**Kick-off: powered cart for medical waste**

Hospital waste teams collect bagged clinical waste on the wards and take it to a central store. Hand carts strain staff on ramps, and bags are weighed later, away from where they arose. We will build a walk-behind, electrically assisted cart with a closed, weighed waste box. Yearly volume is 200. The hospital group runs and repairs its own carts.

**Work**
- Payload 150 kg; waste space at least 300 litres. Bags are up to 380 mm across.
- Loading edge no higher than 1,200 mm. At the store, bags must come out without being lifted over that edge.
- Weigh each bag to 0.2 kg, read bag codes and staff cards, print a 58 mm label and send the record by mobile network.
- An 8-hour shift with 8 km of travel per charge, then charging overnight.

**Driving**
- Drive rating 400 W at 25.6 V. Top speed 4 to 6 km/h, reverse below 3 km/h.
- Ramps of 1 in 12, up to 10 m long, fully loaded. Steps of 10 mm at walking pace.
- Losing power or pressing stop must brake the cart, within 1.5 m down that ramp, and hold it there.

**Size**
- Passes an 800 mm clear doorway. At most 1,600 mm long and 1,400 mm high with everything shut.
- Handle between 750 and 950 mm high. Empty mass at most 140 kg.

**Hygiene and service**
- Leaked liquid stays inside until it is drained on purpose. Wash-bay hoses end in a G3/4 male thread.
- Hosed daily with disinfectant, inside and out. Waste is locked away in transit.
- Battery, charger and control electronics must be exchangeable with the cart on its wheels. Mains leads have IEC C13 connectors.

**Our means:** we weld, machine, fold sheet, bend tube, paint and wire in-house. Regular suppliers offer castings, forgings, stampings, extrusions, plastic and rubber parts, printed parts, gears, springs, plating and circuit boards.

## Design

**Loads to design for**

At the brief's limits the cart weighs 140 + 150 = 290 kg. On a 1 in 12 ramp, with 2% rolling resistance, it needs 290 × 9.81 × (0.083 + 0.02) = 293 N. At least the same force is what an operator must push if the drive is dead.

**1. Drive wheels under the load, castors by the operator**

The console stands at the operator's end and the box ahead of it. The drive axle is at y 1108 and the trailing castors touch the floor at y 150. The liner's middle, y 731, puts 61% of the payload on the driven tyres. Driving the operator's end would leave them 39%. The handlebar, 1,188 mm behind the axle, is also a long steering lever.

The body is 660 mm wide and the EPDM bumper 684, which leaves room in an 800 mm doorway.

The handlebar is 556 mm wide, so a hand on its corner has 64 mm inside the bumper's line. Arms led round the console's sides would stand 10 mm outside it, touch a door frame first and crush that hand. Each arm ends in a 30 mm foot on the console's face, backed by a steel stand on the frame's handle beam. If someone leans on the bar with 400 N, each foot gets 200 N × 80 mm = 16 N·m; its M6 screw, drawn to 9 kN, keeps it from gaping up to 9 kN × 3.9 mm = 35.

**2. One motor and a differential**

Two wheel motors would remove the differential, but need two controllers that act alike. I take one 400 W, 3,000 rpm motor.

- Ratio: 79/17 × 84/18 = 21.7. One stage would need 369 teeth on the wheel, 369 mm across at module 1, against a 200 mm tyre.
- Speed: 3,000 / 21.7 × π × 0.2 m gives 5.2 km/h.
- Ramp torque: 293 N × 0.1 m = 29 N·m. The axle gets 1.27 × 21.7 × 0.94 = 26 N·m rated and 61 peak, so the ramp is a short overload of 13%.
- Brake: a spring-applied 3 N·m unit on the motor's tail. Holding on the ramp takes 236 N × 0.1 m / 21.7 = 1.1 N·m. A stop loads the differential with 3 × 21.7 / 0.94 = 69 N·m, against its rated 80.
- Half shafts, 42CrMo4, 20 mm: if all 290 kg stood on the two drive wheels, 1,422 N × 59 mm = 84 N·m, or 107 MPa. Half the stopping torque puts about 80 MPa into the 13 mm hexagon.

The transaxle goes up into open slots in two axle plates 414 mm apart. Loose 1 mm shims take up the frame's welding scatter.

**3. Weigh the liner, not the cart**

Load cells at the wheels would also weigh the chassis and feel the operator's hands. Instead, a 304 liner stands on four 100 kg beam cells. An even payload puts 37.5 kg on each, which leaves room for the liner and for bags in one corner: stacked there to the top, 150 kg as dense as water would put about 73 kg on that cell. Overload stops wait 4 mm below the weighing frame. Two pins with 5 mm of play limit sway.

The cells stand on cross members near the wheels, so the frame bends little. A quarter of the payload, 368 N, 140 mm from where a trailing castor touches the floor gives 52 N·m at most, under 20 MPa in a 40 × 40 × 2 S235 rail, even at an 11 mm hole. One cell at its full 100 kg would make that 2.7 times as much, under 55 MPa against a yield of 235.

**4. Load at the top, unload at the side**

With a lid alone, each bag would have to be lifted about 730 mm from the liner's floor. A side door and a gate in the liner bring the sill down to about 425 mm. The gate is weighed with the liner, so bags never lean on the door.

The top opening is 429 × 895 mm inside its trim. The lid's weight gives about 12 N·m when shut and its two gas springs about 3.7 the other way, so it stays down on its foam and lifts with at most (12 − 3.7) / 0.477 m = 17 N at the pull. Fully squeezed, the foam pushes back with 75 N × 0.284 m = 21 N·m, so only the lock draws the lid tight. Cam locks secure lid and door.

**5. Lead leaked liquid to one valve**

The liner's floor falls 15 mm from all four walls to a spigot: 5.5% from the sides and 2% from the front. A soft hose leads to a G3/4 ball valve under the left side, so the pipework hardly loads the scale. The box stands on foam, squeezed from 3 to 2 mm, which washers set. The room round the liner is hosed through the side door and emptied by a deck plug.

**6. A closed console that opens like a drawer**

Vents would admit the hose. About 25 W of loss leaves through 1.3 m² of aluminium. Charger, converter, modem, fused terminals and control board share a plate that slides out 350 mm to the left. Screen, printer, scanner and card reader are bought units.

The battery is 25.6 V × 30 Ah = 768 Wh. A shift needs 57 N × 8 km = 126 Wh at the tyres, about 180 at the battery, plus 20 W × 1.5 h = 30 Wh for the brake's coil and 25 W of electronics × 8 h = 200 Wh. It lies low in the belly pan and slides out to the left. Controller and contactor come out from below on their own plate.

**7. Controls that fail toward stopping**

Two thumb paddles are tied together and centred by two springs, either of which is enough. The key switch feeds both contacts of the stop switch: one supplies the contactor and controller, the other is the brake coil's only feed. An open lid, an open door or a live charger inhibits the drive. A hand lever at the left skirt frees the brake for pushing, and its switch also inhibits the drive. It springs back when let go: with a latching one, a cart freed on the ramp could roll onto the operator. But nobody can hold it and push, so a dead cart takes a second person, stooping beside a drive wheel. The release must move to the handlebar and free both wheels' new brakes, still only while held; its lever and cables have to be worked out.

**8. Wiring**

Motor leads pass through the pan's front wall. Leads from the pan to the console rise through a sealed grommet. With the load cells' leads they run along the deck, clear of the weighed liner, into a slit foam block under the bulkhead. The drawer's loom has a 400 mm loop for its travel.

**Making it, at 200 a year**

- Frame: sawn S235 tube and laser-cut plate, welded. Rail holes are drilled afterwards from one jig.
- Body: 2 mm 5052 sheet, laser-cut, folded at 2 mm inner radius, powder coated. Wide holes under large washers absorb welding and rolling scatter.
- Liner: 304 sheet, 0.8 mm walls and 1 mm floor, welded and passivated.
- Gear case: milled aluminium halves on two dowels, one in a slot. Gears are hobbed; the layshaft is induction hardened.
- Screen housing and throttle head: ABS, moulded in aluminium tools with 1° draft. The console cap is vacuum formed.
- Paddles, switch recess and scanner well: sintered PA12, which needs no tools.
- Gaskets: laser-cut foam.

**Assembly**

1. Weld, drill and coat the frame; bolt the castors on, then rivet the deck over their nuts.
2. Build the transaxle on the bench, lift it in, shim it and fit the drive wheels.
3. Fit console, throttle, handlebar, drawer, cap and screen.
4. Fit load cells, stops, hose and liner; tie down the leads.
5. Lower the box with lid and door over the liner.
6. Fit skirts, valve, belly pan, power plate and battery, then the bumper.
7. Calibrate the scale and test the brake.

For service at the scale, ten screws and one plug free the box, and the skirts stay on their rivets. The handlebar's two screws can be reached only then.

**Check against the brief**

| Target | Verdict |
|---|---|
| Payload 150 kg | Frame and load cells have margin; the liner's floor and the gate, which may bulge about 6 mm, to be tested |
| 300 litres; 380 mm bags | Met: 355 litres; 429 mm opening |
| Loading edge; low unloading | Met: 1,046 mm; sill about 425 mm |
| Weighing to 0.2 kg | To be tested with hose, boot and seals fitted |
| Codes, cards, labels, records | Bought units are drawn for all four, the printer with a 60 mm slot for the 58 mm label; reading, printing and sending to be tested |
| Shift; overnight charge | About 410 of 768 Wh, to be tested; 30 Ah / 6 A = 5 h |
| 400 W, 25.6 V; speeds | Met: 5.2 km/h; reverse set to 2 km/h |
| Ramp | Within peak torque; motor heating to be tested |
| 10 mm step | 25 mm clearance under the gear case; climbing to be tested |
| Stop in 1.5 m; hold | Missed: both are lost if one tyre slips. If both grip, about 0.75 m (690 − 236 + 57 = 511 N on 290 kg, plus 0.1 s of delay), to be tested wet, and enough torque to hold |
| Doorway, length, height | Met: 684, about 1,390 and 1,247 mm |
| Handle height | Met: 850 mm |
| Mass 140 kg | I aimed at 110 kg; the estimate is about 125 with the single brake, to be weighed with the new ones |
| Containment, wash-down | To be tested |
| Waste locked away | Met: keyed cam locks on lid and door |
| Drain thread, mains inlet | Met: G3/4 female, C14 |
| Exchange on its wheels | Met: all three slide or drop out |
| Cost | Not costed |

Trade-offs, neither of which I accept:
- The single brake acts through the differential, so both drive tyres need grip: if one slips, the loaded cart can run away down a ramp. Each drive wheel must get its own spring-applied brake; torque, room beside the motor, mass, coil power and how far the cart slews round the tyre that grips have to be worked out.
- The drain hose runs level to the valve and keeps a little liquid, which may be infectious. Hose and valve must fall toward the outlet, on a longer bracket.

The model that follows still has the single brake, its release at the skirt and the level hose. It can't be released for building until all three are changed.

design.py (build123d, millimetres) builds the pieces and their assembly, and ends with product, the parts list, where each made piece names the folder of its shop programs. Part 1 of 6:

FILE: design.py
"""Electrically assisted medical waste cart: console at the operator's end, weighed box ahead of it, transaxle and two castors."""

import math
from functools import cache

from build123d import *

# x points to the operator's right, y forward from the console's face, z up. The large body panels share this datum.

X, Y, Z = Vector(1, 0, 0), Vector(0, 1, 0), Vector(0, 0, 1)
SIDES = (1, -1)
STEEL, GEAR_STEEL, STAINLESS, STAINLESS_BAR = "mild steel S235", "alloy steel 42CrMo4", "stainless steel 304", "stainless steel 303"
ALU, ALU_BAR, ALU_TUBE, RUBBER, SPRING_STEEL = "aluminium 5052-H32", "aluminium 6061-T6", "aluminium 6063-T6", "rubber EPDM", "stainless spring steel 301"
CLEAR = {3: 3.4, 4: 4.5, 5: 5.5, 6: 6.6, 8: 9}  # clearance holes, by thread
PITCH = {3: 0.5, 4: 0.7, 5: 0.8, 6: 1, 8: 1.25, 12: 1.75}
CLINCH = {4: (5.4, 7.9), 5: (6.4, 8.7), 6: (8.75, 11.1)}  # self-clinching nuts: hole, body
RIVET_NUT = {6: (9, 13, 1.5, 15.5, 6.5), 8: (11, 16, 1.5, 18, 8)}  # hole, head, head's height, length, thread's length
RIVET_HOLE, GROMMET_HOLE, LEAD_IN = 4.3, 25, 0.5  # the coat leaves 4.1 of a rivet's hole
RIVET_FLOAT, RIVET_FLANGE, BODY_FLOAT, BODY_WASHER = 6.5, 12, 9, (5.3, 15, 2)  # wide holes under large heads and DIN 7349 washers take up the scatter of welding and rolling
STUD, STUD_PASS = (5, 6.5, 12), 7  # ISO 13918 weld studs: thread, flange, length

# Body
WIDTH, LENGTH, CORNER = 660, 1260, 45
HALF = WIDTH / 2
SKIN = 2  # aluminium panels, folded at an inner radius of one thickness
EDGE_BREAK = 0.3  # every cut edge of the panels is deburred and rounded by so much on both faces, in the flat; they are drawn square
CONSOLE_DEPTH, SEAM = 200, 2
BOX_REAR, BOX_TOP = CONSOLE_DEPTH + SEAM, 1046
FOOT_FLANGE, SHELL_SCREW_IN, BUMPER_SCREW_IN, BUMPER_PILOT, BUMPER_HOLE, BUMPER_RELIEF = 36, 26, 10, 2.7, 4, 5.5
CONSOLE_SCREWS = [(s * (HALF - SHELL_SCREW_IN), 120) for s in SIDES] + [(s * 200, SHELL_SCREW_IN) for s in SIDES]
BOX_SCREW_YS = {1: (300, 600, 900, 1170), -1: (285, 945, 1060, 1170)}  # by side; the left foot flange is narrow along the doorway
BOX_SCREWS = [(s * (HALF - SHELL_SCREW_IN), y) for s in SIDES for y in BOX_SCREW_YS[s]] + [(s * 200, LENGTH - SHELL_SCREW_IN) for s in SIDES]
SKIRT_RIVETS = [(s * (HALF - SHELL_SCREW_IN), y) for s in SIDES for y in (680, 980)] + [(s * 80, LENGTH - SHELL_SCREW_IN) for s in SIDES]  # they hold the skirts while the box is off
RIVET_RELIEF, PANEL_GASKET = 11, (3, 2)  # foam under cap, hatch and box: free and fitted
FOOT_GASKET, FOOT_SPACER = (42, 12), (10.5, 20, PANEL_GASKET[1])  # its width under the walls and under the bulkhead; the washers that set its squeeze
DOORWAY_FLANGE, BEND_RELIEF = 16, (3, 5)

# Chassis
TUBE, TUBE_WALL, FRAME_Z = 40, 2, 206
FRAME_TOP = FRAME_Z + TUBE
DECK_TOP = FRAME_TOP + SKIN
BOX_FOOT = DECK_TOP + PANEL_GASKET[1]
RAIL_X, REAR_MEMBER_Y, FRONT_MEMBER_Y, END_MEMBER_LENGTH = 232, 70, 1190, 540
SCALE_MEMBER_Y, PAN_MEMBER_YS = 290, (630, 950)
RAIL_LENGTH, RAIL_Y = FRONT_MEMBER_Y - REAR_MEMBER_Y - TUBE, (FRONT_MEMBER_Y + REAR_MEMBER_Y) / 2
CROSS_LENGTH = 2 * RAIL_X - TUBE
DECK_RIVET_YS, PAN_SCREW_X = [120 + 140 * k for k in range(8)], 150
DECK_GROMMET, DECK_PLUG_AT, DRAIN_AT, DRAIN_PASS, STOP_PASS = (70, 800), (-180, 400), (0, 480), 44, 20
SOUNDER_AT, SOUNDER_D, SOUNDER_BODY = (-150, 170), 22, (30, 14, 30)  # the horn looks down through the deck, into the open: its head, how far that stands out, its depth

# Skirt, belly pan and bumper
SKIRT_HALF, SKIRT_REAR, SKIRT_END, SKIRT_FRONT, SKIRT_CORNER, SKIRT_FLANGE = 285, 45, 1200, 1215, 20, 27
SKIRT_EDGE, BELLY_Z, BELLY_YS, ARCH_Y, ARCH_Z, SKIRT_ROUND = 167, 40, (660, 765), 1004, 212, 12
FRONT_SKIRT_HALF, GUARD_HALF = 270, 215
PAN_HALF, PAN_TOP, PAN_INSET = SKIRT_HALF - 3, FRAME_Z - RIVET_NUT[6][2], 3
PAN_FLOOR, PAN_FRONT = BELLY_Z + SKIN, PAN_MEMBER_YS[1] - TUBE / 2
PAN_GROMMET = (60, 130)  # x, z in the front wall
BUMPER_TOP, BUMPER_PROUD, BUMPER_LIP, BUMPER_LIP_T, BUMPER_ROUND = 290, 12, 17, 3, 4
BUMPER_Z = FRAME_TOP - BUMPER_LIP_T
BUMPER_SIDE_HOLES, BUMPER_END_HOLES = [185 * k for k in range(-3, 4)], (-250, -160, -55, 55, 160, 250)  # along each strip
BUMPER_CORNER_HOLES = [((CORNER - BUMPER_SCREW_IN) * math.cos(a), (CORNER - BUMPER_SCREW_IN) * math.sin(a)) for a in map(math.radians, (20, 70))]
BUMPER_SCREWS = [(s * (HALF - BUMPER_SCREW_IN), LENGTH / 2 + y) for s in SIDES for y in BUMPER_SIDE_HOLES] + [(x, y) for y in (BUMPER_SCREW_IN, LENGTH - BUMPER_SCREW_IN) for x in BUMPER_END_HOLES]
BUMPER_CORNER_SCREWS = [(s * (HALF - CORNER + u), LENGTH / 2 + e * (LENGTH / 2 - CORNER + v)) for s in SIDES for e in SIDES for u, v in BUMPER_CORNER_HOLES]

# Castors
CASTOR_Y, CASTOR_D, CASTOR_TREAD, CASTOR_TRAIL, CASTOR_PAD_T = 195, 150, 48, 45, 6
CASTOR_HEIGHT = FRAME_Z - CASTOR_PAD_T
CASTOR_PLATE, CASTOR_BOLTS = (100, 115, 4), (76, 90)  # top plate and its four M8 bolts
CASTOR_FORK_HALF, CASTOR_LEG_T, CASTOR_RIM_D, CASTOR_AXLE_D = 36, 4, 124, 10
CASTOR_CROWN = 26  # half the depth of the fork at its top; it swivels 5 clear of the skirt
CASTOR_DROP = CASTOR_HEIGHT - CASTOR_D / 2

# Drive wheels and transaxle. The transaxle's own z is the axle, and its x points at the motor.
WHEEL_D, WHEEL_TREAD, WHEEL_X, WHEEL_RIM_D, WHEEL_SPOKES, AXLE_Y = 200, 50, 253, 146, 5, 1108
AXLE_Z, MOTOR_RISE = WHEEL_D / 2, 45  # the motor lies behind and above the axle
MODULE_1, MOTOR_TEETH, FIRST_TEETH, MODULE_2, LAY_TEETH, FINAL_TEETH, BACKLASH = 1, 17, 79, 1.25, 18, 84, 0.08
LAY_AT = MODULE_2 * (LAY_TEETH + FINAL_TEETH) / 2
MOTOR_AT = LAY_AT + MODULE_1 * (MOTOR_TEETH + FIRST_TEETH) / 2
RATIO = FIRST_TEETH / MOTOR_TEETH * FINAL_TEETH / LAY_TEETH
CASE_HALF, CASE_ROOM, CASE_WALL, CASE_RADII = 46, 31, 5, (56.5, 42)
CASE_EAR_R, CASE_EAR_T, CASE_EAR_BLEND = 8, 10, 9
CASE_SCREWS = [(MOTOR_AT + 52.5, 0)] + [(x, s * y) for x, y in ((-50, 44), (30, 63), (118, 52.5)) for s in SIDES]
CASE_DOWELS, DOWEL_D, DOWEL_DEPTH = [(74, s * 56) for s in SIDES], 5, 7
DOWEL_SLIP, DOWEL_SLOT = 5.02, 6  # the cover slips over one dowel with a hole, and over the other with a slot of this length
DIFF_BEARING, LAY_BEARING, AXLE_BEARING = (25, 47, 12, 32), (12, 28, 8, 17), (20, 42, 12, 27)  # 6005, 6001, 6004: bore, outside, width, inner ring
MOTOR_D, MOTOR_LENGTH, MOTOR_PCD, MOTOR_SPIGOT, PINION_PASS = 86, 105, 72, (50, 2), 22
MOTOR_SCREW_SEAT, MOTOR_RECESS, LAY_RELIEF = (10, 6), MOTOR_SPIGOT[1] + 0.5, (22, 2)  # counterbores: diameter, depth
BRAKE_D, BRAKE_LENGTH, BRAKE_PCD, BRAKE_BORE, BRAKE_FLANGE = 87, 36.3, 72, 11, (31, 6)  # the steel flange that its disc rubs on: bore, thickness
RELEASE_AT, RELEASE_REACH, RELEASE_SWING, RELEASE_TURN = 19, 100, 10, 75  # the lever that frees the brake for pushing by hand
BRAKE_LEAD = 15  # how far the coil's leads stand out of the brake before they turn down
RELEASE_EYE, RELEASE_HANDLE, RELEASE_SLOT = (16, 14), (10, 125, 25), (22, 16)  # its handle reaches out through the skirt: rod, length, knob; the slot's run and width
FIRST_FROM, FIRST_WIDTH, FINAL_FROM, FINAL_WIDTH = -29, 10, -16, 14
LAY_SEAT_D, LAY_BODY_D, LAY_KEY, LAY_KEY_Z, LAY_PRESS = 15, 16, (5, 10), -24, 0.02
DIFF_D, DIFF_HALF, DIFF_FLANGE, DIFF_PCD, DIFF_SCREWS = 56, 16, (86, 6), 72, 6
AXLE_PLATE_T, FLANGE_D, FLANGE_PCD, INNER_FLANGE_T, OUTER_FLANGE_T = 5, 80, 65, 8, 12
AXLE_PILOT, AXLE_SLOT, AXLE_MOUTH = 48, 48.3, (5, 16)  # each tube's pilot seats in the slot of its plate, whose mouth widens by so much over so far
SHIM_T, SHIMS = 1, 2  # at each side; one more or one less makes up for the frame's welding
AXLE_PLATE_X = RAIL_X - TUBE / 2 - AXLE_PLATE_T
TUBE_END, PILOT_END = AXLE_PLATE_X - SHIMS * SHIM_T, AXLE_PLATE_X + AXLE_PLATE_T
AXLE_TUBE_D, AXLE_TUBE_BORE, BEARING_BOSS_D, BEARING_AT = 44, 24, 52, 188
SEAL, SEAL_AT, CIRCLIP = (20, 35, 7), 49, (44.5, 1.85, 1.75)  # DIN 3760 seal; DIN 472 groove, its width, ring
SHAFT_D, SHAFT_COLLAR, SHAFT_NECK_D, SHAFT_HEX, SHAFT_HEX_SPAN, SHAFT_NECK_END = 20, (25, 4), 16, 13, (6, 25), 44
HUB_END, SHAFT_END, WHEEL_KEY, WHEEL_KEY_X, WHEEL_WASHER = 260, 283, (6, 25), 240, (13, 30, 6)  # DIN 6885 key, DIN 7349 washer
KEYWAY = {5: (3, 2.3), 6: (3.5, 2.8)}  # DIN 6885: depth in the shaft, in the hub
HUB_FROM, HUB_D, WHEEL_SPACER_D = 222, 42, 26  # a steel sleeve stands between bearing and hub
KEY_PRESS, BEARING_PRESS, END_FLOAT = 0.02, 0.02, 0.15  # keyways P9, the differential's seats N7, and the room behind each bearing in the case

# Battery, in the belly pan
BATTERY_AT, BATTERY, BATTERY_STEP = (-151, 850), (260, 140, 120), (40, 45)  # its posts lie in a step that faces the cover
BATTERY_PLAY, TUNNEL_STOP, BATTERY_WAY, BATTERY_PAD = 1.5, 30, (150, 140), (110, 24, 6)  # it slides out to the left; the pad is squeezed to 4
BATTERY_GRIP, BATTERY_GRIP_Z, BATTERY_PAD_Z = (90, 26, 30), 46, 17  # the recessed grip in its end: width, height, depth
COVER_OUTLINE = [(770, 42, 8), (990, 42, 8), (990, 68, 8), (950, 68, 8), (950, 160, 8), (990, 160, 8), (990, 198, 8), (735, 198, 8), (735, 85, 8)]  # y, z
COVER_SCREWS = [(752, 110), (752, 182), (975, 55), (975, 182)]

# Controller and contactor stand on a plate that closes an opening in the pan's slope; places count from its middle, across and down the slope
POWER_X, POWER_PLATE, POWER_OPENING, POWER_PLATE_SCREWS = 132, (294, 128), (242, 100), (268, 80)
CONTROLLER_AT, CONTROLLER, CONTROLLER_SCREWS = (-40, 0), (130, 90, 45), [(s * 72, t * 32) for s in SIDES for t in SIDES]
CONTACTOR_AT, CONTACTOR, CONTACTOR_SCREWS = (80, 0), (50, 38, 55), [(s * 32, 0) for s in SIDES]
LUG_T = 3  # mounting lugs of the bought housings

# Console
BAND_Z, BAND_TOP, BAND_WRAP, TONGUE_HALF, TONGUE_Z, TONGUE_ROUND, SHOULDER_ROUND = 895, 1040, 122, 127, 427, 25, 30
FASCIA_LAP = 22  # behind the shell
FASCIA_STUDS = [(s * (TONGUE_HALF + FASCIA_LAP / 2), z) for s in SIDES for z in (450, 650, 840)] + [(s * 250, BAND_Z - FASCIA_LAP / 2) for s in SIDES]
PRINTER_AT, PRINTER_CUT, PRINTER_FACE = (-203, 971), (77, 101), (83, 107)
RECESS_AT, RECESS, RECESS_ROUND, SWITCH_PITCH, SWITCH_X = (198, 989), (107, 54, 12), 7, 46, -4
RECESS_STUD_X, RECESS_WALL = 64, 3
BUTTON_Z, LAMP_Z, BUTTON_D, LAMP_D, SWITCH_D = 1002, 983, 16, 6, 22
DECK_Z, CAP_UPRIGHT, CAP_BEVEL, CAP_WALL, CAP_FRONT_ROUND, CAP_DRAFT = 1080, 14, 26, 3, 12, 3
SEAM_SEAL, SEAM_SQUEEZE, CAP_GASKET_WIDTH = (12, 8), 2, 9  # foam strips in the console's sides, pressed on the bulkhead
FASCIA_TOP = BAND_TOP - PANEL_GASKET[1]
WELL_AT, WELL, WELL_FLANGE, WELL_WALL = (231, 120), (62, 80, 44), (94, 98, 2), 2
SCANNER_BASE = (44, 60, 12)  # under the well's floor
READER_AT, READER_CUT, READER_FACE = (-219, 100), (112, 86), (126, 100)
SCREEN_Y, SCREEN_LEAN, SCREEN_BOX, SCREEN_ROUND, SCREEN_WALL = 52, 24, (290, 183, 58), 8, 3
DISPLAY_UP, BEZEL, GLASS, COMPUTER, VESA = 93, (244, 153, 6), (232, 141), (226, 134, 40), 75  # VESA 75, M4
DRAFT, SCREEN_LIP, VESA_FLOOR = 1, 1.5, 3  # of the moulded housings
SCREEN_COVE, VESA_SEAT = SCREEN_WALL / 2, (9, 0.8)  # the radius of the housing's inside corners; the screws' seats and the radius at their floor
SCREEN_SCREWS, SCREEN_PASS, SCREEN_PASS_ROUND = [(s * 94, y) for s in SIDES for y in (72, 107)], (84, 124, 30), 6  # the slot for the computer's plugs: y, width, depth; its corners
PORTS, PORT_PITCH, PORT_BAY, PORT_SOCKET = ("reader", "printer", "board", "modem", "supply", "scanner"), 20, (130, 23, 26), (13, 6, 9)
SCREEN_CLAMP = (270, 60, 112)  # width, from y, to y
POST, POST_X = 30, 115  # console uprights
SCREEN_PLATE_T, SCREEN_PLATE = 3, (280, 48, 125)  # width, from y, to y
POST_TOP = DECK_Z - CAP_WALL - SCREEN_PLATE_T
HATCH_AT, HATCH, HATCH_OPENING = (126, 550), (136, 500), (96, 460)  # on the left side
HATCH_X, HATCH_PULL_AT = -HALF - PANEL_GASKET[1], (-22, -60)
HATCH_SCREWS = [(s * 55, k * 240) for s in SIDES for k in (-1, 0, 1)]
INLET_AT, INLET_CUT, INLET_FACE = (-22, 90), (27.5, 32), (31, 36, 3)  # IEC C14 cut-out

# Equipment plate, a drawer with the hatch for its front: places are (x, z), bodies are width, height and depth
PANEL_TAIL, PANEL_ZS, PANEL_EDGE, PANEL_FLANGE, GUIDE, GUIDE_PLAY = 135, (330, 770), 10, 24, 15, 0.5
GUIDE_FROM, DRAWER_TRAVEL, DRAWER_STOP, DRAWER_STOP_AT = -322, 350, (20, 30, 3), (120, 352)  # a screw in the plate's tail meets a lug on the lower guide
GUIDE_Y = REAR_MEMBER_Y + POST / 2
PANEL_Y = GUIDE_Y + GUIDE_PLAY + PANEL_EDGE
DRAWER_SCREWS = [(HATCH_AT[0] - PANEL_Y - 15, s * 180) for s in SIDES]  # from the hatch's middle
CHARGER_AT, CHARGER, CHARGER_SCREWS = (-105, 420), (160, 100, 50), [(s * 87, t * 35) for s in SIDES for t in SIDES]
CONVERTER_AT, CONVERTER, CONVERTER_SCREWS = (-70, 600), (90, 70, 30), [(s * 52, 0) for s in SIDES]
TERMINALS_AT, TERMINALS, TERMINALS_SCREWS = (-75, 515), (110, 24, 18), [(s * 62, 0) for s in SIDES]
MODEM_AT, MODEM, MODEM_SCREWS = (-220, 715), (80, 56, 22), [(s * 47, 0) for s in SIDES]
AERIAL_Y, AERIAL = 156, (100, 20, 3)  # stuck under the plastic cap, above the metal of console and box
EARTH_AT, HATCH_EARTH_UP, BODY_EARTH_Z = (-195, 600), 20, 805  # earth studs on plate, hatch, console shell and upright
MAINS_HOLDER_AT, HOLDER_RISE = (-225, 510), 24
BOARD_AT, BOARD, BOARD_SCREWS, BOARD_T, BOARD_RISE = (-70, 705), (120, 80), (110, 70), 1.6, 10
BOARD_PLUGS = {**{f"cell {k + 1}": (17 * k - 8, -32) for k in range(4)}, "power": (-42, -32), "door": (-27, -32),  # JST sockets, from the board's middle
               "computer": (-39, 32), "lid": (-24, 32), "button": (-8, 32), "lamp": (8, 32), "horn": (21, 32), "charger": (34, 32), "controller": (-49, 0), "sounder": (49, 8)}

# Handlebar and throttle
BAR_Y, BAR_Z, BAR_D, BAR_WALL, BAR_X, BAR_BEND, BAR_END_Y = -80, 850, 20, 2, 268, 45, -6  # a hand on its corner stays within the bumper's width
GRIP_D, GRIP_FROM, GRIP_LENGTH = 26, 75, 146
BAR_FOOT_D, BAR_POST_LENGTH, BAR_POST_THREAD = 30, 20, 6  # the foot fills the gap between the arm's end and the console
BAR_STAND = (30, 12, 6)  # between console and handle beam: outside, bore, thickness of its floor
SPINDLE_D, SPINDLE_END_D, SPINDLE_SHOULDER, SPINDLE_REACH = 18, 15.8, 60, 110
BAR_FROM = SPINDLE_SHOULDER + 1.5  # each arm stops short of the spindle's shoulder
HEAD_WIDTH, HEAD_WALL, HEAD_ROUND, HEAD_BACK = 74, 3, 3, SKIN - BAR_Y
HEAD_OUTLINE = [(HEAD_BACK, 71), (13, 69.7), (-19, 27), (-19, -40), (69, -160), (71, -187.8), (HEAD_BACK, -188)]  # y, z from the bar's axis
HEAD_SCREWS, HEAD_PASS_Z, HEAD_BRACKET_ZS = [(18, -122), (-18, -122), (0, -150)], 32, (670, 925)
HEAD_SCREW_PASS, HEAD_BOSS_D = 7, 10  # wide holes let the head be set in line with the bar
HORN_Y, HORN_D, HORN_HOLE, GAUGE_CUT, GAUGE_FACE = 44, 12, 12.4, (54, 30), (66, 46)
PADDLE_T, PADDLE_ROUND, THROTTLE_SWING = 22.5, 6, 30
PADDLE_OUTLINE = [(-13, 34), (10, 34), (26, 13), (52, -13), (22, -23), (10, -34), (-24, -34), (-16, -2)]  # y, z from the bar's axis
TIE_R, TIE_D, TIE_LENGTH, ANCHOR_Y, ANCHOR_LENGTH, MAGNET_AT, MAGNET = 21, 5, 100, 30, 72, (0, -21), (12, 6)
ANCHOR_CLIP, ANCHOR_GROOVE = (4, 9, 0.7), (32.2, 32.95)  # a DIN 6799 clip inside each wall of the head holds the anchor pin: groove, outside, thickness; its groove, from the middle
PADDLE_WALL, PADDLE_HUB, WEIGHT_AT, WEIGHT = 2, 12.5, (-15, -26), (10, 20)  # a hollow nose and a weight in the heel balance each paddle
SPRING_R, SPRING_WIRE, SPRING_TURNS, SPRING_PITCH, SPRING_REACH, SPRING_PRELOAD = 10.5, 1.2, 5, 2, 35, 60  # each of two gives 0.06 N m at neutral; 0.09 and 550 MPa at a stop
SPRING_LEG, SPRING_SPACER, SPRING_X = (TIE_D + SPRING_WIRE) / 2, (18.3, 25, 13), 12.5  # three sleeves keep the springs apart and off the walls
HALL_FROM, HALL_Z, HALL_PLUG, GROOVE = -12, -24, (-18, 50), 1.2

# Box, lid and side door
OPENING_XS, OPENING_YS, LID_GAP = (-190, 272), (267, 1195), 3
RIB, RIB_WALL, BEARER, BEARER_WALL = 20, 1.5, 25, 2  # aluminium tubes
LID_GASKET, DOOR_GASKET, GASKET_WIDTH = (9, 6.5), (5, 3.5), 10  # free and shut; soft EPDM foam that pushes back with 2.5 kPa, 75 N round the lid
LID_Z, BOX_Y = BOX_TOP - SKIN, sum(OPENING_YS) / 2
RIM_TOP = LID_Z - RIB - LID_GASKET[1]
RIM_Z = RIM_TOP - SKIN
RIM_INSET, RIM_ROUND, DRIP_LIP, TRIM_WALL, TRIM_LAP, CAM_GAP = 15, 30, 30, 1.5, 8, (-16, 60)  # the rim's trim hangs inside the liner's lip, and leaves a gap for the lock's cam
SCUPPER, SCUPPER_X, SCUPPER_YS = (30, 6), 222, (250, 1180)  # the gutter drains through the front and the left wall
HINGE_X, HINGE_LENGTH, HINGE_LEAF, HINGE_KNUCKLE, HINGE_HOLE_X, HINGE_GAP = -243, 1040, (30, 1.5), 7, 15, 5
HINGE_Z = LID_Z - HINGE_LEAF[1] + HINGE_KNUCKLE / 2
HINGE_RIVET_YS = [BOX_Y + 168 * k for k in range(-3, 4)]
LOCK_HOLE, LOCK_GRIP, LOCK_CAM, LID_LOCK_X, PULL_CUT, PULL_FACE = (19.2, 16.2), BOX_TOP - RIM_Z, 50, 234, (32, 100), (44, 112)
LID_PULL_AT, LID_RIB_Y = (LID_LOCK_X, 620), 850
LID_OPEN, STRUT_LENGTH, STRUT_RISE, STRUT_ARM, STRUT_FOOT_Z = 85, 365, 9, 345, 1030
STRUT_POST, STRUT_POST_OVER, BOSS_D, BALL_STUD_THREAD, STUD_TAP = (20, 25, 120), 10, 12, (6, 10), 14  # the post, and how far it stands over its stud
BOSS_TAP = 12  # depth of the blind thread in the lid's bosses
DOORWAY_YS, DOORWAY_ZS, DOOR_LAP, DOOR_PLAY = (300, 920), (400, 930), 18, 6  # on the left side
DOOR_X = -HALF - DOOR_GASKET[1] - SKIN
DOOR_PIN, DOOR_HINGE_ZS, DOOR_HINGE, DOOR_RIVET_PITCH = (DOOR_X - 2.5, DOORWAY_YS[1] + 28), (490, 840), (70, 3, 8), 44  # hinge: length, leaf, knuckle
DOOR_OPEN, BUFFER, BUFFER_Y = 181, (30, 6), 1198  # the door folds back onto two rubber buffers, 250 from its pin
DOOR_POST_YS = (DOORWAY_YS[0] - RIB / 2, DOORWAY_YS[1] + 50)
DOOR_RIB_YS, DOOR_MID_Z = (DOORWAY_YS[0] + DOOR_PLAY + RIB / 2, DOORWAY_YS[1] - DOOR_PLAY - RIB / 2), sum(DOORWAY_ZS) / 2
DOOR_RAIL_ZS = (DOORWAY_ZS[1] - DOOR_PLAY - RIB / 2, DOORWAY_ZS[0] + DOOR_PLAY + RIB / 2)
DOOR_LOCK_Y, DOOR_PULL_AT, KEEPER = DOORWAY_YS[0] + 40, (DOORWAY_YS[0] + 60, 780), (RIB, 90, 3)
DOOR_SILL = (28, 590)  # it sheds drips into the liner's sill
LANE_XS, LANE_Z, LANE_D = (DECK_GROMMET[0], -28, 28), DECK_TOP + HOLDER_RISE, 20  # the leads along the deck: from the pan, the left and the right load cells
ENTRY_XS, ENTRY_HEIGHT, ENTRY_TAPER, ENTRY_T, ENTRY_SQUEEZE = (-48, 90), 46, 12, 9, 1  # they lie in a foam block, on which a notch of the bulkhead comes down
REED_SOCKET_AT, REED_SOCKET_D = (-270, 560), 12  # x, z in the bulkhead

# Scale and liner
CELL, CELL_X, CELL_BOLT_XS, LOAD_X, CELL_SPACER, MOUNT = (130, 25, 20), 185, (132, 157), 235, (54, 32, 8), (30, 20)
SLEEVE, SLEEVE_HOLE = (12, 2.5), 12.1  # crush sleeves: diameter, wall; the hole for these and for the bosses
CELL_YS, STOP_YS, STOP_GAP = (SCALE_MEMBER_Y, FRONT_MEMBER_Y), (340, 1140), 4
CELL_Z = FRAME_TOP + CELL_SPACER[2]
SCALE_Z, SCALE_TUBE, SCALE_WALL, SCALE_OVERHANG = CELL_Z + CELL[2] + MOUNT[1], 25, 1.5, 22
SCALE_Y = sum(CELL_YS) / 2
LINER_HALF, LINER_YS, LINER_TOP, LINER_T, LINER_FLOOR_T, LINER_LIP, DOOR_SIDE_LIP = 275, (256, 1206), 1000, 0.8, 1, 10, 30
LINER_Z, LINER_LAP = SCALE_Z + SCALE_TUBE, 15
RUNG, RUNG_YS = 20, [SCALE_Y + s * 405 for s in (-1, 1)]
FLOOR_FALL, CRADLE_YS, CRADLE_T, CRADLE_DROP = 15, (520, 750, 980), 3, 5  # the floor falls from all four walls to the drain, on three cradles that reach below the rails
FLOOR_SLEEVE, FLOOR_PLAY = (16, 31), 0.1  # the liner's screws stand on sleeves that rise through the floor: diameter, length; the play of their holes and the drain's
CHECK_PIN, CHECK_HOLE, CHECK_PASS, CHECK_GAP, CHECK_EYE = (20, 100), 20.2, 32, 5, (56, 4, 297)  # two pins of the frame stop the liner's sway; the eye's width, thickness, z
PIN_SEAL, PIN_SEAL_BORE = (46, 46), 17.5
WALL_X = -LINER_HALF  # the outer face of the liner's door side
LINER_TUBE, LINER_TUBE_WALL, GATE_POST_GAP, LINER_RAIL = 15, 1, 30, 920  # two tubes frame its doorway, so far from the gate, and one runs along the top of the right wall
GATE, GATE_LAP, GATE_FLANGE, GATE_OPEN = (560, 510), 15, 14, 100  # it shuts the liner's doorway, and is weighed with it
GATE_HINGE, GATE_HINGE_ZS, GATE_BOLT, GATE_BOLT_ZS, GATE_BOLT_THROW = (60, 25, 7), (445, 665, 885), (6, 75), (445, 885), 20  # hinge: length, leaf, knuckle; bolt: diameter, length
BOLT_RISE, BOLT_REACH, BOLT_KNOB, BOLT_PASS = 7, 17, 25, 6.6  # each bolt: over the gate, past its edge; its knob from that edge; its hole in the flange
SILL, SILL_Z, SILL_SLOT, SILL_SLOT_PITCH = (35, 606, 12), 376, (150, 8), 200  # under the gate: reach, length, kerb; it drains into the liner
DRAIN_D, DRAIN_BORE, DRAIN_LENGTH, HOSE_D, HOSE_BEND, HOSE_GRIP = 25, 20, 91, 32, 35, 24
VALVE_THREAD, VALVE_HOLE, VALVE_HALF, VALVE_Z, TAIL_HEX = (26.441, 1.814, 14), 27, 31, 180, (32, 8)  # G3/4: diameter, pitch, length
VALVE_BRACKET, VALVE_WAY = (56, 5), (52, 26)  # under the left rail; the skirt's notch: width, height over the valve's axis
VALVE_BRACKET_X = VALVE_BRACKET[1] / 2 - RAIL_X  # its inner face
TAIL_THREAD, TAIL_NUT_T = 23.5, 6  # a back nut holds the hose tail in the bracket
UNION_NECK, UNION_COLLAR, UNION_NUT, UNION_SEAL = (21, 14), 3, (17, 3), (17, 24, 2, 1.6)  # the valve's G3/4 union: neck and its length; nut and its lip; flat seal, free and fitted


# ---------------------------------------------------------------- modelling helpers

UP = (Align.CENTER, Align.CENTER, Align.MIN)


def at(x=0.0, y=0.0, z=0.0, up=Z, right=None):
    """A place whose own z points along up."""
    return Location(Plane(origin=(x, y, z), z_dir=up, x_dir=right or (Y if abs(Vector(up).X) > 0.9 else X)))


def block(xs, ys, zs, mode=Mode.ADD):
    with Locations((sum(xs) / 2, sum(ys) / 2, sum(zs) / 2)):
        Box(abs(xs[1] - xs[0]), abs(ys[1] - ys[0]), abs(zs[1] - zs[0]), mode=mode)


def rods(places, d, length, way=Z, mode=Mode.ADD):
    """Round bars that start at these places and run along way."""
    with Locations(*[at(*place, up=way) for place in places]):
        Cylinder(d / 2, length, align=UP, mode=mode)


def holes(places, d, depth, way=Z):
    rods(places, d, depth, way, Mode.SUBTRACT)


def disc(d, z0, z1, mode=Mode.ADD):
    rods([(0, 0, min(z0, z1))], d, abs(z1 - z0), mode=mode)


def hexagon(flats, z0, z1, mode=Mode.ADD):
    with BuildSketch(Plane.XY.offset(z0)) as outline:
        RegularPolygon(flats / 2, 6, major_radius=False)
    extrude(outline.sketch, amount=z1 - z0, mode=mode)


def pad(place, size, radius, depth, mode=Mode.ADD):
    """A rounded rectangle at a place, drawn out along that place's z."""
    with BuildSketch(Plane(place)) as outline:
        RectangleRounded(size[0], size[1], radius)
    extrude(outline.sketch, amount=depth, mode=mode)


def turned(outline, mode=Mode.ADD):
    """A body of revolution about z, from (diameter, z) corners."""
    with BuildSketch(Plane.XZ) as section:
        Polygon(*[(d / 2, z) for d, z in outline], align=None)
    revolve(section.sketch, Axis.Z, mode=mode)


def on_circle(pcd, count, first=45, centre=0.0):
    turns = [math.radians(first + 360 * k / count) for k in range(count)]
    return [(centre + pcd / 2 * math.cos(a), pcd / 2 * math.sin(a)) for a in turns]


def grid(size):
    return [(s * size[0] / 2, t * size[1] / 2) for s in SIDES for t in SIDES]


def flange(a, b, wall_way, flange_way, width, t=SKIN):
    """A square bend and its flange. The outer faces would meet on the line a to b; the wall begins two thicknesses from it."""
    a, b, r = Vector(a), Vector(b), 2 * t
    with BuildSketch(Plane(origin=a, x_dir=wall_way, z_dir=wall_way.cross(flange_way))) as section:
        with BuildLine():
            CenterArc((r, r), r, 180, 90)
            CenterArc((r, r), t, 180, 90)
            Line((r, 0), (r, t))
            Polyline((0, r), (0, width), (t, width), (t, r))
        make_face()
    extrude(section.sketch, amount=(b - a).length, dir=(b - a).normalized())


def folded(plane, corners, t, width):
    """A strip folded through these corners of its mid-line, to both sides of the plane."""
    with BuildSketch(plane) as section:
        with BuildLine():
            FilletPolyline(*corners, radius=1.5 * t)
        trace(line_width=t)
    extrude(section.sketch, amount=width / 2, dir=plane.z_dir, both=True)


def wrap(half, closed_y, open_y, radius, z0, z1):
    """A wall with two rolled corners, shut at one end and open at the other."""
    reach = abs(open_y - closed_y)
    with BuildSketch(Plane.XY.offset(z0)) as plan:
        with Locations((0, open_y)):
            RectangleRounded(2 * half, 2 * reach, radius)
            RectangleRounded(2 * (half - SKIN), 2 * (reach - SKIN), radius - SKIN, mode=Mode.SUBTRACT)
        with Locations((0, (open_y + closed_y) / 2)):
            Rectangle(2 * half + 2, reach, mode=Mode.INTERSECT)
    extrude(plan.sketch, amount=z1 - z0, dir=Z)


def drafted(places, d, length, way, grows, mode=Mode.ADD):
    """Moulded bosses or cores that start at these places; they widen along way if grows is 1, and narrow if it is -1."""
    with Locations(*[at(*place, up=way) for place in places]):
        Cone(d / 2, d / 2 + grows * length * math.tan(math.radians(DRAFT)), length, align=UP, mode=mode)


def outlined(plane, corners, depth, mode=Mode.ADD):
    """An outline of (u, v) or (u, v, radius) corners, drawn out along the plane's normal."""
    extrude(outline_of(plane, corners), amount=depth, dir=plane.z_dir, mode=mode)


def outline_of(plane, corners):
    with BuildSketch(plane) as outline:
        Polygon(*[c[:2] for c in corners], align=None)
        for u, v, radius in (c for c in corners if len(c) == 3):
            fillet(outline.vertices().sort_by_distance((u, v, 0))[0], radius)
    return outline.sketch


def box_tube(side, wall, length):
    """Square tube along z, about its middle."""
    with BuildSketch() as section:
        RectangleRounded(side, side, 1.5 * wall)
        RectangleRounded(side - 2 * wall, side - 2 * wall, 0.5 * wall, mode=Mode.SUBTRACT)
    extrude(section.sketch, amount=length / 2, both=True)


def lock_hole(place):
    """The cam lock's round hole with two flats."""
    with BuildSketch(Plane(place)) as outline:
        Circle(LOCK_HOLE[0] / 2)
        Rectangle(2 * LOCK_HOLE[0], LOCK_HOLE[1], mode=Mode.INTERSECT)
    extrude(outline.sketch, amount=-SKIN, mode=Mode.SUBTRACT)


def gear(module, teeth, z0, z1):
    """Involute spur teeth, 20 degrees, with one tooth on x."""
    pitch_r, pressure = module * teeth / 2, math.radians(20)
    base, tip, root = pitch_r * math.cos(pressure), pitch_r + module, pitch_r - 1.25 * module
    involute = lambda a: math.tan(a) - a
    half = lambda r: (math.pi * module / 2 - BACKLASH) / (2 * pitch_r) + involute(pressure) - involute(math.acos(min(base / r, 1)))
    point = lambda r, a: (r * math.cos(a), r * math.sin(a))
    foot, step = max(base, root + 0.25 * module), 2 * math.pi / teeth
    middle, heel = (foot + tip) / 2, half(foot) + 0.2 * module / root
    edges = []
    for turn in (k * step for k in range(teeth)):
        for s in SIDES:
            edges.append(Edge.make_line(point(root, turn + s * heel), point(foot, turn + s * half(foot))))
            edges.append(Edge.make_three_point_arc(*[point(r, turn + s * half(r)) for r in (foot, middle, tip)]))
        edges.append(Edge.make_three_point_arc(*[point(tip, turn + s * half(tip)) for s in (-1, 0, 1)]))
        edges.append(Edge.make_line(point(root, turn + heel), point(root, turn + step - heel)))
    extrude(Pos(0, 0, z0) * Face(Wire(edges)), amount=z1 - z0, dir=Z)


def keyway(key, shaft_d, z):
    """A closed keyway on the shaft's +x side."""
    with BuildSketch(Plane(origin=(shaft_d / 2 - KEYWAY[key[0]][0], 0, z), x_dir=Z, z_dir=X)) as slot:
        SlotOverall(key[1], key[0] - KEY_PRESS)
    extrude(slot.sketch, amount=key[0], mode=Mode.SUBTRACT)


def plug_slot(place, grow, depth):
    """The way down from the panel computer's ports."""
    pad(place, (SCREEN_PASS[1] + 2 * grow, SCREEN_PASS[2] + 2 * grow), SCREEN_PASS_ROUND + grow, depth, Mode.SUBTRACT)


# ---------------------------------------------------------------- chassis: a welded tube frame under a riveted deck

def make_rail():
    """Its +y face is the top."""
    with BuildPart() as rail:
        box_tube(TUBE, TUBE_WALL, RAIL_LENGTH)
        holes([(0, TUBE / 2, RAIL_Y - y) for y in DECK_RIVET_YS], RIVET_HOLE, TUBE_WALL, -Y)
        holes([(0, TUBE / 2, RAIL_Y - y) for y in STOP_YS], RIVET_NUT[8][0], TUBE_WALL, -Y)
    return rail.part


def make_rear_member():
    with BuildPart() as member:
        box_tube(TUBE, TUBE_WALL, END_MEMBER_LENGTH)
    return member.part


def cell_member(length):
    with BuildPart() as member:
        box_tube(TUBE, TUBE_WALL, length)
        holes([(0, TUBE / 2, s * x) for s in SIDES for x in CELL_BOLT_XS], CLEAR[6], TUBE_WALL, -Y)
        holes([(0, -TUBE / 2, s * x) for s in SIDES for x in CELL_BOLT_XS], SLEEVE_HOLE, TUBE_WALL, Y)
        holes([(0, -TUBE / 2, 0)], CHECK_HOLE, TUBE, Y)
    return member.part


def make_crush_sleeve():
    """Stands inside a cross member, so that a load cell's screw can be drawn tight; its weld is dressed flush."""
    with BuildPart() as sleeve:
        disc(SLEEVE[0], 0, TUBE - TUBE_WALL)
        disc(SLEEVE[0] - 2 * SLEEVE[1], 0, TUBE - TUBE_WALL, Mode.SUBTRACT)
    return sleeve.part


def make_check_pin():
    """Welded through a cross member; it stands free in an eye of the weighing frame."""
    with BuildPart() as pin:
        disc(CHECK_PIN[0], 0, CHECK_PIN[1])
    return pin.part


def make_valve_bracket():
    """Hangs under the left rail; the valve's axis is its origin."""
    half, t = VALVE_BRACKET[0] / 2, VALVE_BRACKET[1]
    top, foot = FRAME_Z - VALVE_Z, -24
    with BuildPart() as bracket:
        outlined(Plane.XY, [(-half, top), (-half, foot, 6), (half, foot, 6), (half, top)], t)
        disc(VALVE_HOLE, 0, t, Mode.SUBTRACT)
    return bracket.part


def make_front_member():
    return cell_member(END_MEMBER_LENGTH)


def make_scale_member():
    return cell_member(CROSS_LENGTH)


def make_pan_member():
    with BuildPart() as member:
        box_tube(TUBE, TUBE_WALL, CROSS_LENGTH)
        holes([(0, -TUBE / 2, s * PAN_SCREW_X) for s in SIDES], RIVET_NUT[6][0], TUBE_WALL, Y)
    return member.part


def make_castor_pad():
    with BuildPart() as plate:
        pad(at(), (CASTOR_PLATE[0], CASTOR_PLATE[1] + 15), 8, CASTOR_PAD_T)
        holes([(x, y, 0) for x, y in grid(CASTOR_BOLTS)], CLEAR[8], CASTOR_PAD_T)
    return plate.part


AXLE_SCREWS = on_circle(FLANGE_PCD, 6, 0)[:4]  # round the upper half, clear of the slot


def axle_slot(t):
    """The seat of an axle tube's pilot, open downward through a widening mouth, and the screws round it."""
    (flare, run), half, foot = AXLE_MOUTH, AXLE_SLOT / 2, -FLANGE_D / 2
    side = [(half, 0), (half, foot + run), (half + flare, foot)]
    disc(AXLE_SLOT, 0, t, Mode.SUBTRACT)
    outlined(Plane.XY, side + [(-x, y) for x, y in side[::-1]], t, Mode.SUBTRACT)
    holes([(x, y, 0) for x, y in AXLE_SCREWS], CLEAR[6], t)


def make_axle_plate():
    """Hangs from the rail; the axle, at its origin, goes up into the open slot."""
    top, foot, reach = FRAME_Z + 28 - AXLE_Z, -FLANGE_D / 2, FLANGE_D / 2 + 2
    with BuildPart() as plate:
        outlined(Plane.XY, [(-reach, foot, 10), (reach, foot, 10), (reach + 10, top, 4), (-reach - 70, top, 4), (-reach - 70, top - 30, 10), (-reach, 10, 30)], AXLE_PLATE_T)
        axle_slot(AXLE_PLATE_T)
    return plate.part


def make_axle_shim():
    """A horseshoe that drops over the pilot, between the tube's flange and the plate."""
    with BuildPart() as shim:
        disc(FLANGE_D, 0, SHIM_T)
        block((-FLANGE_D, FLANGE_D), (-FLANGE_D, -AXLE_MOUTH[1]), (0, SHIM_T), Mode.SUBTRACT)
        axle_slot(SHIM_T)
    return shim.part


def make_upright():
    length = POST_TOP - FRAME_TOP
    with BuildPart() as post:
        box_tube(POST, TUBE_WALL, length)
    return post.part


def make_plate_guide():
    """A channel across the uprights, in which the equipment plate slides; its back lies on y = 0."""
    half = (PANEL_TAIL - GUIDE_FROM) / 2
    with BuildPart() as guide:
        block((-GUIDE / 2, GUIDE / 2), (0, GUIDE), (-half, half))
        block((SKIN - GUIDE / 2, GUIDE / 2 - SKIN), (SKIN, GUIDE), (-half, half), Mode.SUBTRACT)
    return guide.part


def make_drawer_stop():
    with BuildPart() as lug:
        pad(at(), DRAWER_STOP, 2, DRAWER_STOP[2])
    return lug.part


def make_handle_beam():
    with BuildPart() as beam:
        box_tube(POST, TUBE_WALL, 2 * BAR_X + POST)
        holes([(-POST / 2, 0, s * BAR_X) for s in SIDES], BAR_STAND[1], POST, X)
    return beam.part


def make_bar_stand():
    """Welded to the handle beam; it backs the console's face where the handlebar is bolted on. The screw and its key go in through the beam."""
    outside, bore, floor = BAR_STAND
    length = REAR_MEMBER_Y + POST / 2 - SKIN
    with BuildPart() as stand:
        disc(outside, 0, length)
        disc(CLEAR[BAR_POST_THREAD], 0, floor, Mode.SUBTRACT)
        disc(bore, floor, length, Mode.SUBTRACT)
    return stand.part


def make_head_bracket():
    """Reaches from the uprights to the back of the fascia, and carries the throttle head."""
    half, web, mid = POST_X - POST / 2 - SKIN / 2, 2.5 * SKIN, sum(HEAD_BRACKET_ZS) / 2
    with BuildPart() as bracket:
        folded(Plane.XY.offset(mid), [(-half, REAR_MEMBER_Y + 5), (-half, web), (half, web), (half, REAR_MEMBER_Y + 5)], SKIN, HEAD_BRACKET_ZS[1] - HEAD_BRACKET_ZS[0])
        holes([(x, 0, BAR_Z + z) for x, z in HEAD_SCREWS], HEAD_SCREW_PASS, 4 * SKIN, Y)
        holes([(0, 0, BAR_Z + HEAD_PASS_Z)], GROMMET_HOLE + 10, 4 * SKIN, Y)
    return bracket.part


def make_screen_plate():
    width, y0, y1 = SCREEN_PLATE
    with BuildPart() as plate:
        pad(at(0, (y0 + y1) / 2), (width, y1 - y0), 6, SCREEN_PLATE_T)
        holes([(x, y, 0) for x, y in SCREEN_SCREWS], CLINCH[5][0], SCREEN_PLATE_T)
        plug_slot(at(0, SCREEN_PASS[0]), 2, SCREEN_PLATE_T)
    return plate.part


def make_deck():
    """The floor of the closed box. It is bedded in sealant on the frame, which also fills its openings round the spacers and the stops."""
    through = lambda places, d: holes([(x, y, 0) for x, y in places], d, SKIN)
    with BuildPart() as deck:
        pad(at(0, LENGTH / 2), (WIDTH, LENGTH), CORNER, SKIN)
        for s in SIDES:  # slots that pass the uprights and their welds
            pad(at(s * POST_X, 0), (POST + 12, 2 * REAR_MEMBER_Y + POST + 12), 4, SKIN, Mode.SUBTRACT)
            for y in CELL_YS:  # the load cells stand on the frame itself
                pad(at(s * sum(CELL_BOLT_XS) / 2, y), (CELL_SPACER[0] + 2, CELL_SPACER[1] + 2), 5, SKIN, Mode.SUBTRACT)
        through([(s * RAIL_X, y) for s in SIDES for y in DECK_RIVET_YS], RIVET_FLOAT)
        through(SKIRT_RIVETS, RIVET_HOLE)
        through([(s * RAIL_X, y) for s in SIDES for y in STOP_YS], STOP_PASS)
        through(CONSOLE_SCREWS + BOX_SCREWS, BODY_FLOAT)
        through(BUMPER_SCREWS + BUMPER_CORNER_SCREWS, BUMPER_PILOT)
        through([(0, y) for y in CELL_YS], CHECK_PASS)
        through([DECK_GROMMET, DECK_PLUG_AT], GROMMET_HOLE)
        through([DRAIN_AT], DRAIN_PASS)
        through([SOUNDER_AT], SOUNDER_D + 0.4)
    return deck.part


def make_pin_seal():
    """Foam; it grips a check pin, and shuts the deck's hole round its weld."""
    with BuildPart() as seal:
        pad(at(), PIN_SEAL, 8, PANEL_GASKET[0])
        disc(PIN_SEAL_BORE, 0, PANEL_GASKET[0], Mode.SUBTRACT)
    return seal.part


MOTOR_YZ = Vector(AXLE_Y, AXLE_Z) + Vector(-MOTOR_AT, 0).rotate(Axis.Z, -MOTOR_RISE)
RELEASE_TIP, RELEASE_PASS = [MOTOR_YZ + Vector(reach, 0).rotate(Axis.Z, -MOTOR_RISE - RELEASE_TURN) for reach in (RELEASE_REACH, RELEASE_REACH - RELEASE_SLOT[0] / 2)]

def make_skirt():
    top, low = FRAME_TOP - 2 * SKIN, BELLY_Z - 10
    side = [(0, low), (0, SKIRT_EDGE), (BELLY_YS[0], SKIRT_EDGE, SKIRT_ROUND), (BELLY_YS[1], BELLY_Z, SKIRT_ROUND), (ARCH_Y, BELLY_Z, 4), (ARCH_Y, ARCH_Z, SKIRT_ROUND), (LENGTH, ARCH_Z), (LENGTH, low)]
    straight = SKIRT_HALF - SKIRT_CORNER - 5
    with BuildPart() as skirt:
        wrap(SKIRT_HALF, SKIRT_REAR, SKIRT_END, SKIRT_CORNER, low, top)
        outlined(Plane.YZ.offset(-HALF), side, WIDTH, Mode.SUBTRACT)
        flange((-straight, SKIRT_REAR + SKIN, FRAME_TOP), (straight, SKIRT_REAR + SKIN, FRAME_TOP), -Z, -Y, SKIRT_FLANGE + SKIN)
        for s in SIDES:
            x = s * (SKIRT_HALF - SKIN)
            flange((x, SKIRT_REAR + SKIRT_CORNER + 5, FRAME_TOP), (x, SKIRT_END, FRAME_TOP), -Z, X * s, SKIRT_FLANGE + SKIN)
        holes([(x, y, FRAME_TOP) for x, y in CONSOLE_SCREWS + BOX_SCREWS if y < SKIRT_END], BODY_FLOAT, SKIN, -Z)
        holes([(x, y, FRAME_TOP) for x, y in SKIRT_RIVETS if y < SKIRT_END], RIVET_FLOAT, SKIN, -Z)
        pad(at(-SKIRT_HALF, DRAIN_AT[1], VALVE_Z, X), (VALVE_WAY[0], 2 * VALVE_WAY[1]), 6, SKIN, Mode.SUBTRACT)
        with BuildSketch(Plane.YZ.offset(-SKIRT_HALF)):  # the brake's release handle rises toward the motor as it is pulled
            SlotCenterPoint(RELEASE_PASS, RELEASE_TIP, RELEASE_SLOT[1])
        extrude(amount=SKIN, mode=Mode.SUBTRACT)
        pad(at(-SKIRT_HALF, BATTERY_AT[1], BELLY_Z, X), (BATTERY_WAY[0], 2 * BATTERY_WAY[1]), 6, SKIN, Mode.SUBTRACT)
        holes([(-SKIRT_HALF, y, z) for y, z in COVER_SCREWS], CLINCH[5][0], SKIN, X)
    return skirt.part


def make_front_skirt():
    """Guards the transaxle between the wheels."""
    top, back = FRAME_TOP - 2 * SKIN, SKIRT_FRONT - SKIN
    half = [(FRONT_SKIRT_HALF, top), (FRONT_SKIRT_HALF, ARCH_Z, 6), (GUARD_HALF, ARCH_Z, 6), (GUARD_HALF, SKIRT_EDGE, SKIRT_ROUND)]
    with BuildPart() as skirt:
        outlined(Plane.XZ.offset(-SKIRT_FRONT), half + [(-c[0], *c[1:]) for c in half[::-1]], SKIN)
        flange((-FRONT_SKIRT_HALF, back, FRAME_TOP), (FRONT_SKIRT_HALF, back, FRAME_TOP), -Z, Y, SKIRT_FLANGE + SKIN)
        holes([(x, y, FRAME_TOP) for x, y in BOX_SCREWS if y > SKIRT_END], BODY_FLOAT, SKIN, -Z)
        holes([(x, y, FRAME_TOP) for x, y in SKIRT_RIVETS if y > SKIRT_END], RIVET_FLOAT, SKIN, -Z)
    return skirt.part


def shifted(middle, places):
    return [(middle[0] + u, middle[1] + v) for u, v in places]


POWER_STUDS = shifted(CONTROLLER_AT, CONTROLLER_SCREWS) + shifted(CONTACTOR_AT, CONTACTOR_SCREWS)
PAN_SCREWS = [(s * PAN_SCREW_X, y) for s in SIDES for y in PAN_MEMBER_YS]
PAN_KNEE, PAN_TOE = Vector(POWER_X, BELLY_YS[0] + PAN_INSET, SKIRT_EDGE), Vector(POWER_X, BELLY_YS[1] + PAN_INSET, BELLY_Z + SKIN / 2)  # the slope's mid-line
POWER_WAY = X.cross(PAN_TOE - PAN_KNEE).normalized()
POWER = at(*((PAN_KNEE + PAN_TOE) / 2 - POWER_WAY * SKIN / 2), up=POWER_WAY)  # on the slope's outer face, looking in


def make_belly_pan():
    """Closes the deep part of the skirt, and carries the battery and the power plate."""
    top, front = PAN_TOP - SKIN / 2, PAN_FRONT + SKIN / 2
    corners = [(PAN_MEMBER_YS[0] - 15, top), (PAN_KNEE.Y, top), (PAN_KNEE.Y, PAN_KNEE.Z), (PAN_TOE.Y, PAN_TOE.Z), (front, PAN_TOE.Z), (front, top), (PAN_MEMBER_YS[1] + 15, top)]
    with BuildPart() as pan:
        folded(Plane.YZ, corners, SKIN, 2 * PAN_HALF)
        holes([(x, y, PAN_TOP) for x, y in PAN_SCREWS], CLEAR[6], SKIN, -Z)
        pad(POWER * at(z=-1), POWER_OPENING, 4, SKIN + 2, Mode.SUBTRACT)
        holes([(POWER * Pos(u, v, -1)).position for u, v in grid(POWER_PLATE_SCREWS)], CLINCH[5][0], SKIN + 2, POWER_WAY)
        holes([(PAN_GROMMET[0], PAN_FRONT, PAN_GROMMET[1])], GROMMET_HOLE, SKIN, Y)
    return pan.part


def make_power_plate():
    """Carries controller and contactor on weld studs, and cools them; it comes out under the skirt with the cart on its wheels."""
    with BuildPart() as plate:
        pad(at(), POWER_PLATE, 8, SKIN)
        holes([(u, v, 0) for u, v in grid(POWER_PLATE_SCREWS)], CLEAR[5], SKIN)
    return plate.part


SPLASH_XS = (RAIL_X + TUBE / 2 + 0.5, PAN_HALF)


def make_splash_plate():
    """Stands on the belly pan's flange and closes the way between rail and skirt."""
    with BuildPart() as plate:
        block((0, SPLASH_XS[1] - SPLASH_XS[0]), (0, FRAME_TOP - PAN_TOP - 0.5), (0, SKIN))
    return plate.part


def make_battery_tunnel():
    """Stands on the pan's floor, z = 0, round the battery; its far end is folded down as a stop."""
    near, far, half, top = BATTERY_STEP[0] + 5 - BATTERY[0] / 2, BATTERY[0] / 2 + SKIN, BATTERY[1] / 2 + BATTERY_PLAY + SKIN, BATTERY[2] + BATTERY_PLAY + SKIN
    with BuildPart() as tunnel:
        block((near, far - 2 * SKIN), (2 * SKIN - half, half - 2 * SKIN), (top - SKIN, top))
        flange((far, 3 * SKIN - half, top), (far, half - 3 * SKIN, top), -X, -Z, TUNNEL_STOP)
        for s in SIDES:
            flange((near, s * half, top), (far - 3 * SKIN, s * half, top), Y * -s, -Z, top)
    return tunnel.part


def make_battery_cover():
    """Its x is the cart's y, and its y the height; z = 0 is the outer face."""
    with BuildPart() as cover:
        outlined(Plane.XY, COVER_OUTLINE, SKIN)
        holes([(y, z, 0) for y, z in COVER_SCREWS], CLEAR[5], SKIN)
    return cover.part


def make_battery_pad():
    with BuildPart() as foam:
        pad(at(), BATTERY_PAD, 4, BATTERY_PAD[2])
    return foam.part


BUMPER_SECTION = [(-BUMPER_LIP, 0), (BUMPER_PROUD, 0), (BUMPER_PROUD, BUMPER_TOP - BUMPER_Z, BUMPER_ROUND), (0, BUMPER_TOP - BUMPER_Z), (0, BUMPER_LIP_T), (-BUMPER_LIP, BUMPER_LIP_T)]


def bumper_strip(length, screws):
    """Extruded along y; x = 0 lies on the body, and the lip reaches under the deck."""
    with BuildPart() as strip:
        outlined(Plane.XZ.offset(-length / 2), BUMPER_SECTION, length)
        holes([(-BUMPER_SCREW_IN, y, 0) for y in screws], BUMPER_HOLE, BUMPER_LIP_T)
    return strip.part


def make_side_bumper():
    return bumper_strip(LENGTH - 2 * CORNER, BUMPER_SIDE_HOLES)


def make_end_bumper():
    return bumper_strip(WIDTH - 2 * CORNER, BUMPER_END_HOLES)


def make_bumper_corner():
    with BuildPart() as corner:
        revolve(outline_of(Plane.XZ, [(CORNER + c[0], *c[1:]) for c in BUMPER_SECTION]), Axis.Z, 90)
        holes([(u, v, 0) for u, v in BUMPER_CORNER_HOLES], BUMPER_HOLE, BUMPER_LIP_T)
    return corner.part


# ---------------------------------------------------------------- transaxle

def case_outline(grow):
    """The belt shape round the final gear and the motor's face."""
    big, small = (r + grow for r in CASE_RADII)
    lean = math.asin((big - small) / MOTOR_AT)
    a, b = [(x + r * math.sin(lean), r * math.cos(lean)) for x, r in ((0, big), (MOTOR_AT, small))]
    with BuildSketch() as outline:
        with BuildLine():
            Line(a, b)
            ThreePointArc(b, (MOTOR_AT + small, 0), (b[0], -b[1]))
            Line((b[0], -b[1]), (a[0], -a[1]))
            ThreePointArc((a[0], -a[1]), (-big, 0), a)
        make_face()
    return outline.sketch


def case_flange():
    """The joint face: the wall with an ear at each screw and dowel."""
    with BuildSketch() as outline:
        add(case_outline(CASE_WALL))
        with Locations(*CASE_SCREWS, *CASE_DOWELS):
            Circle(CASE_EAR_R)
        roots = [v for v in outline.vertices() if any(abs(math.dist((v.X, v.Y), ear) - CASE_EAR_R) < 0.01 for ear in CASE_SCREWS + CASE_DOWELS) and case_outline(CASE_WALL + 0.01).face().is_inside(Vector(v))]
        fillet(roots, CASE_EAR_BLEND)
    return outline.sketch
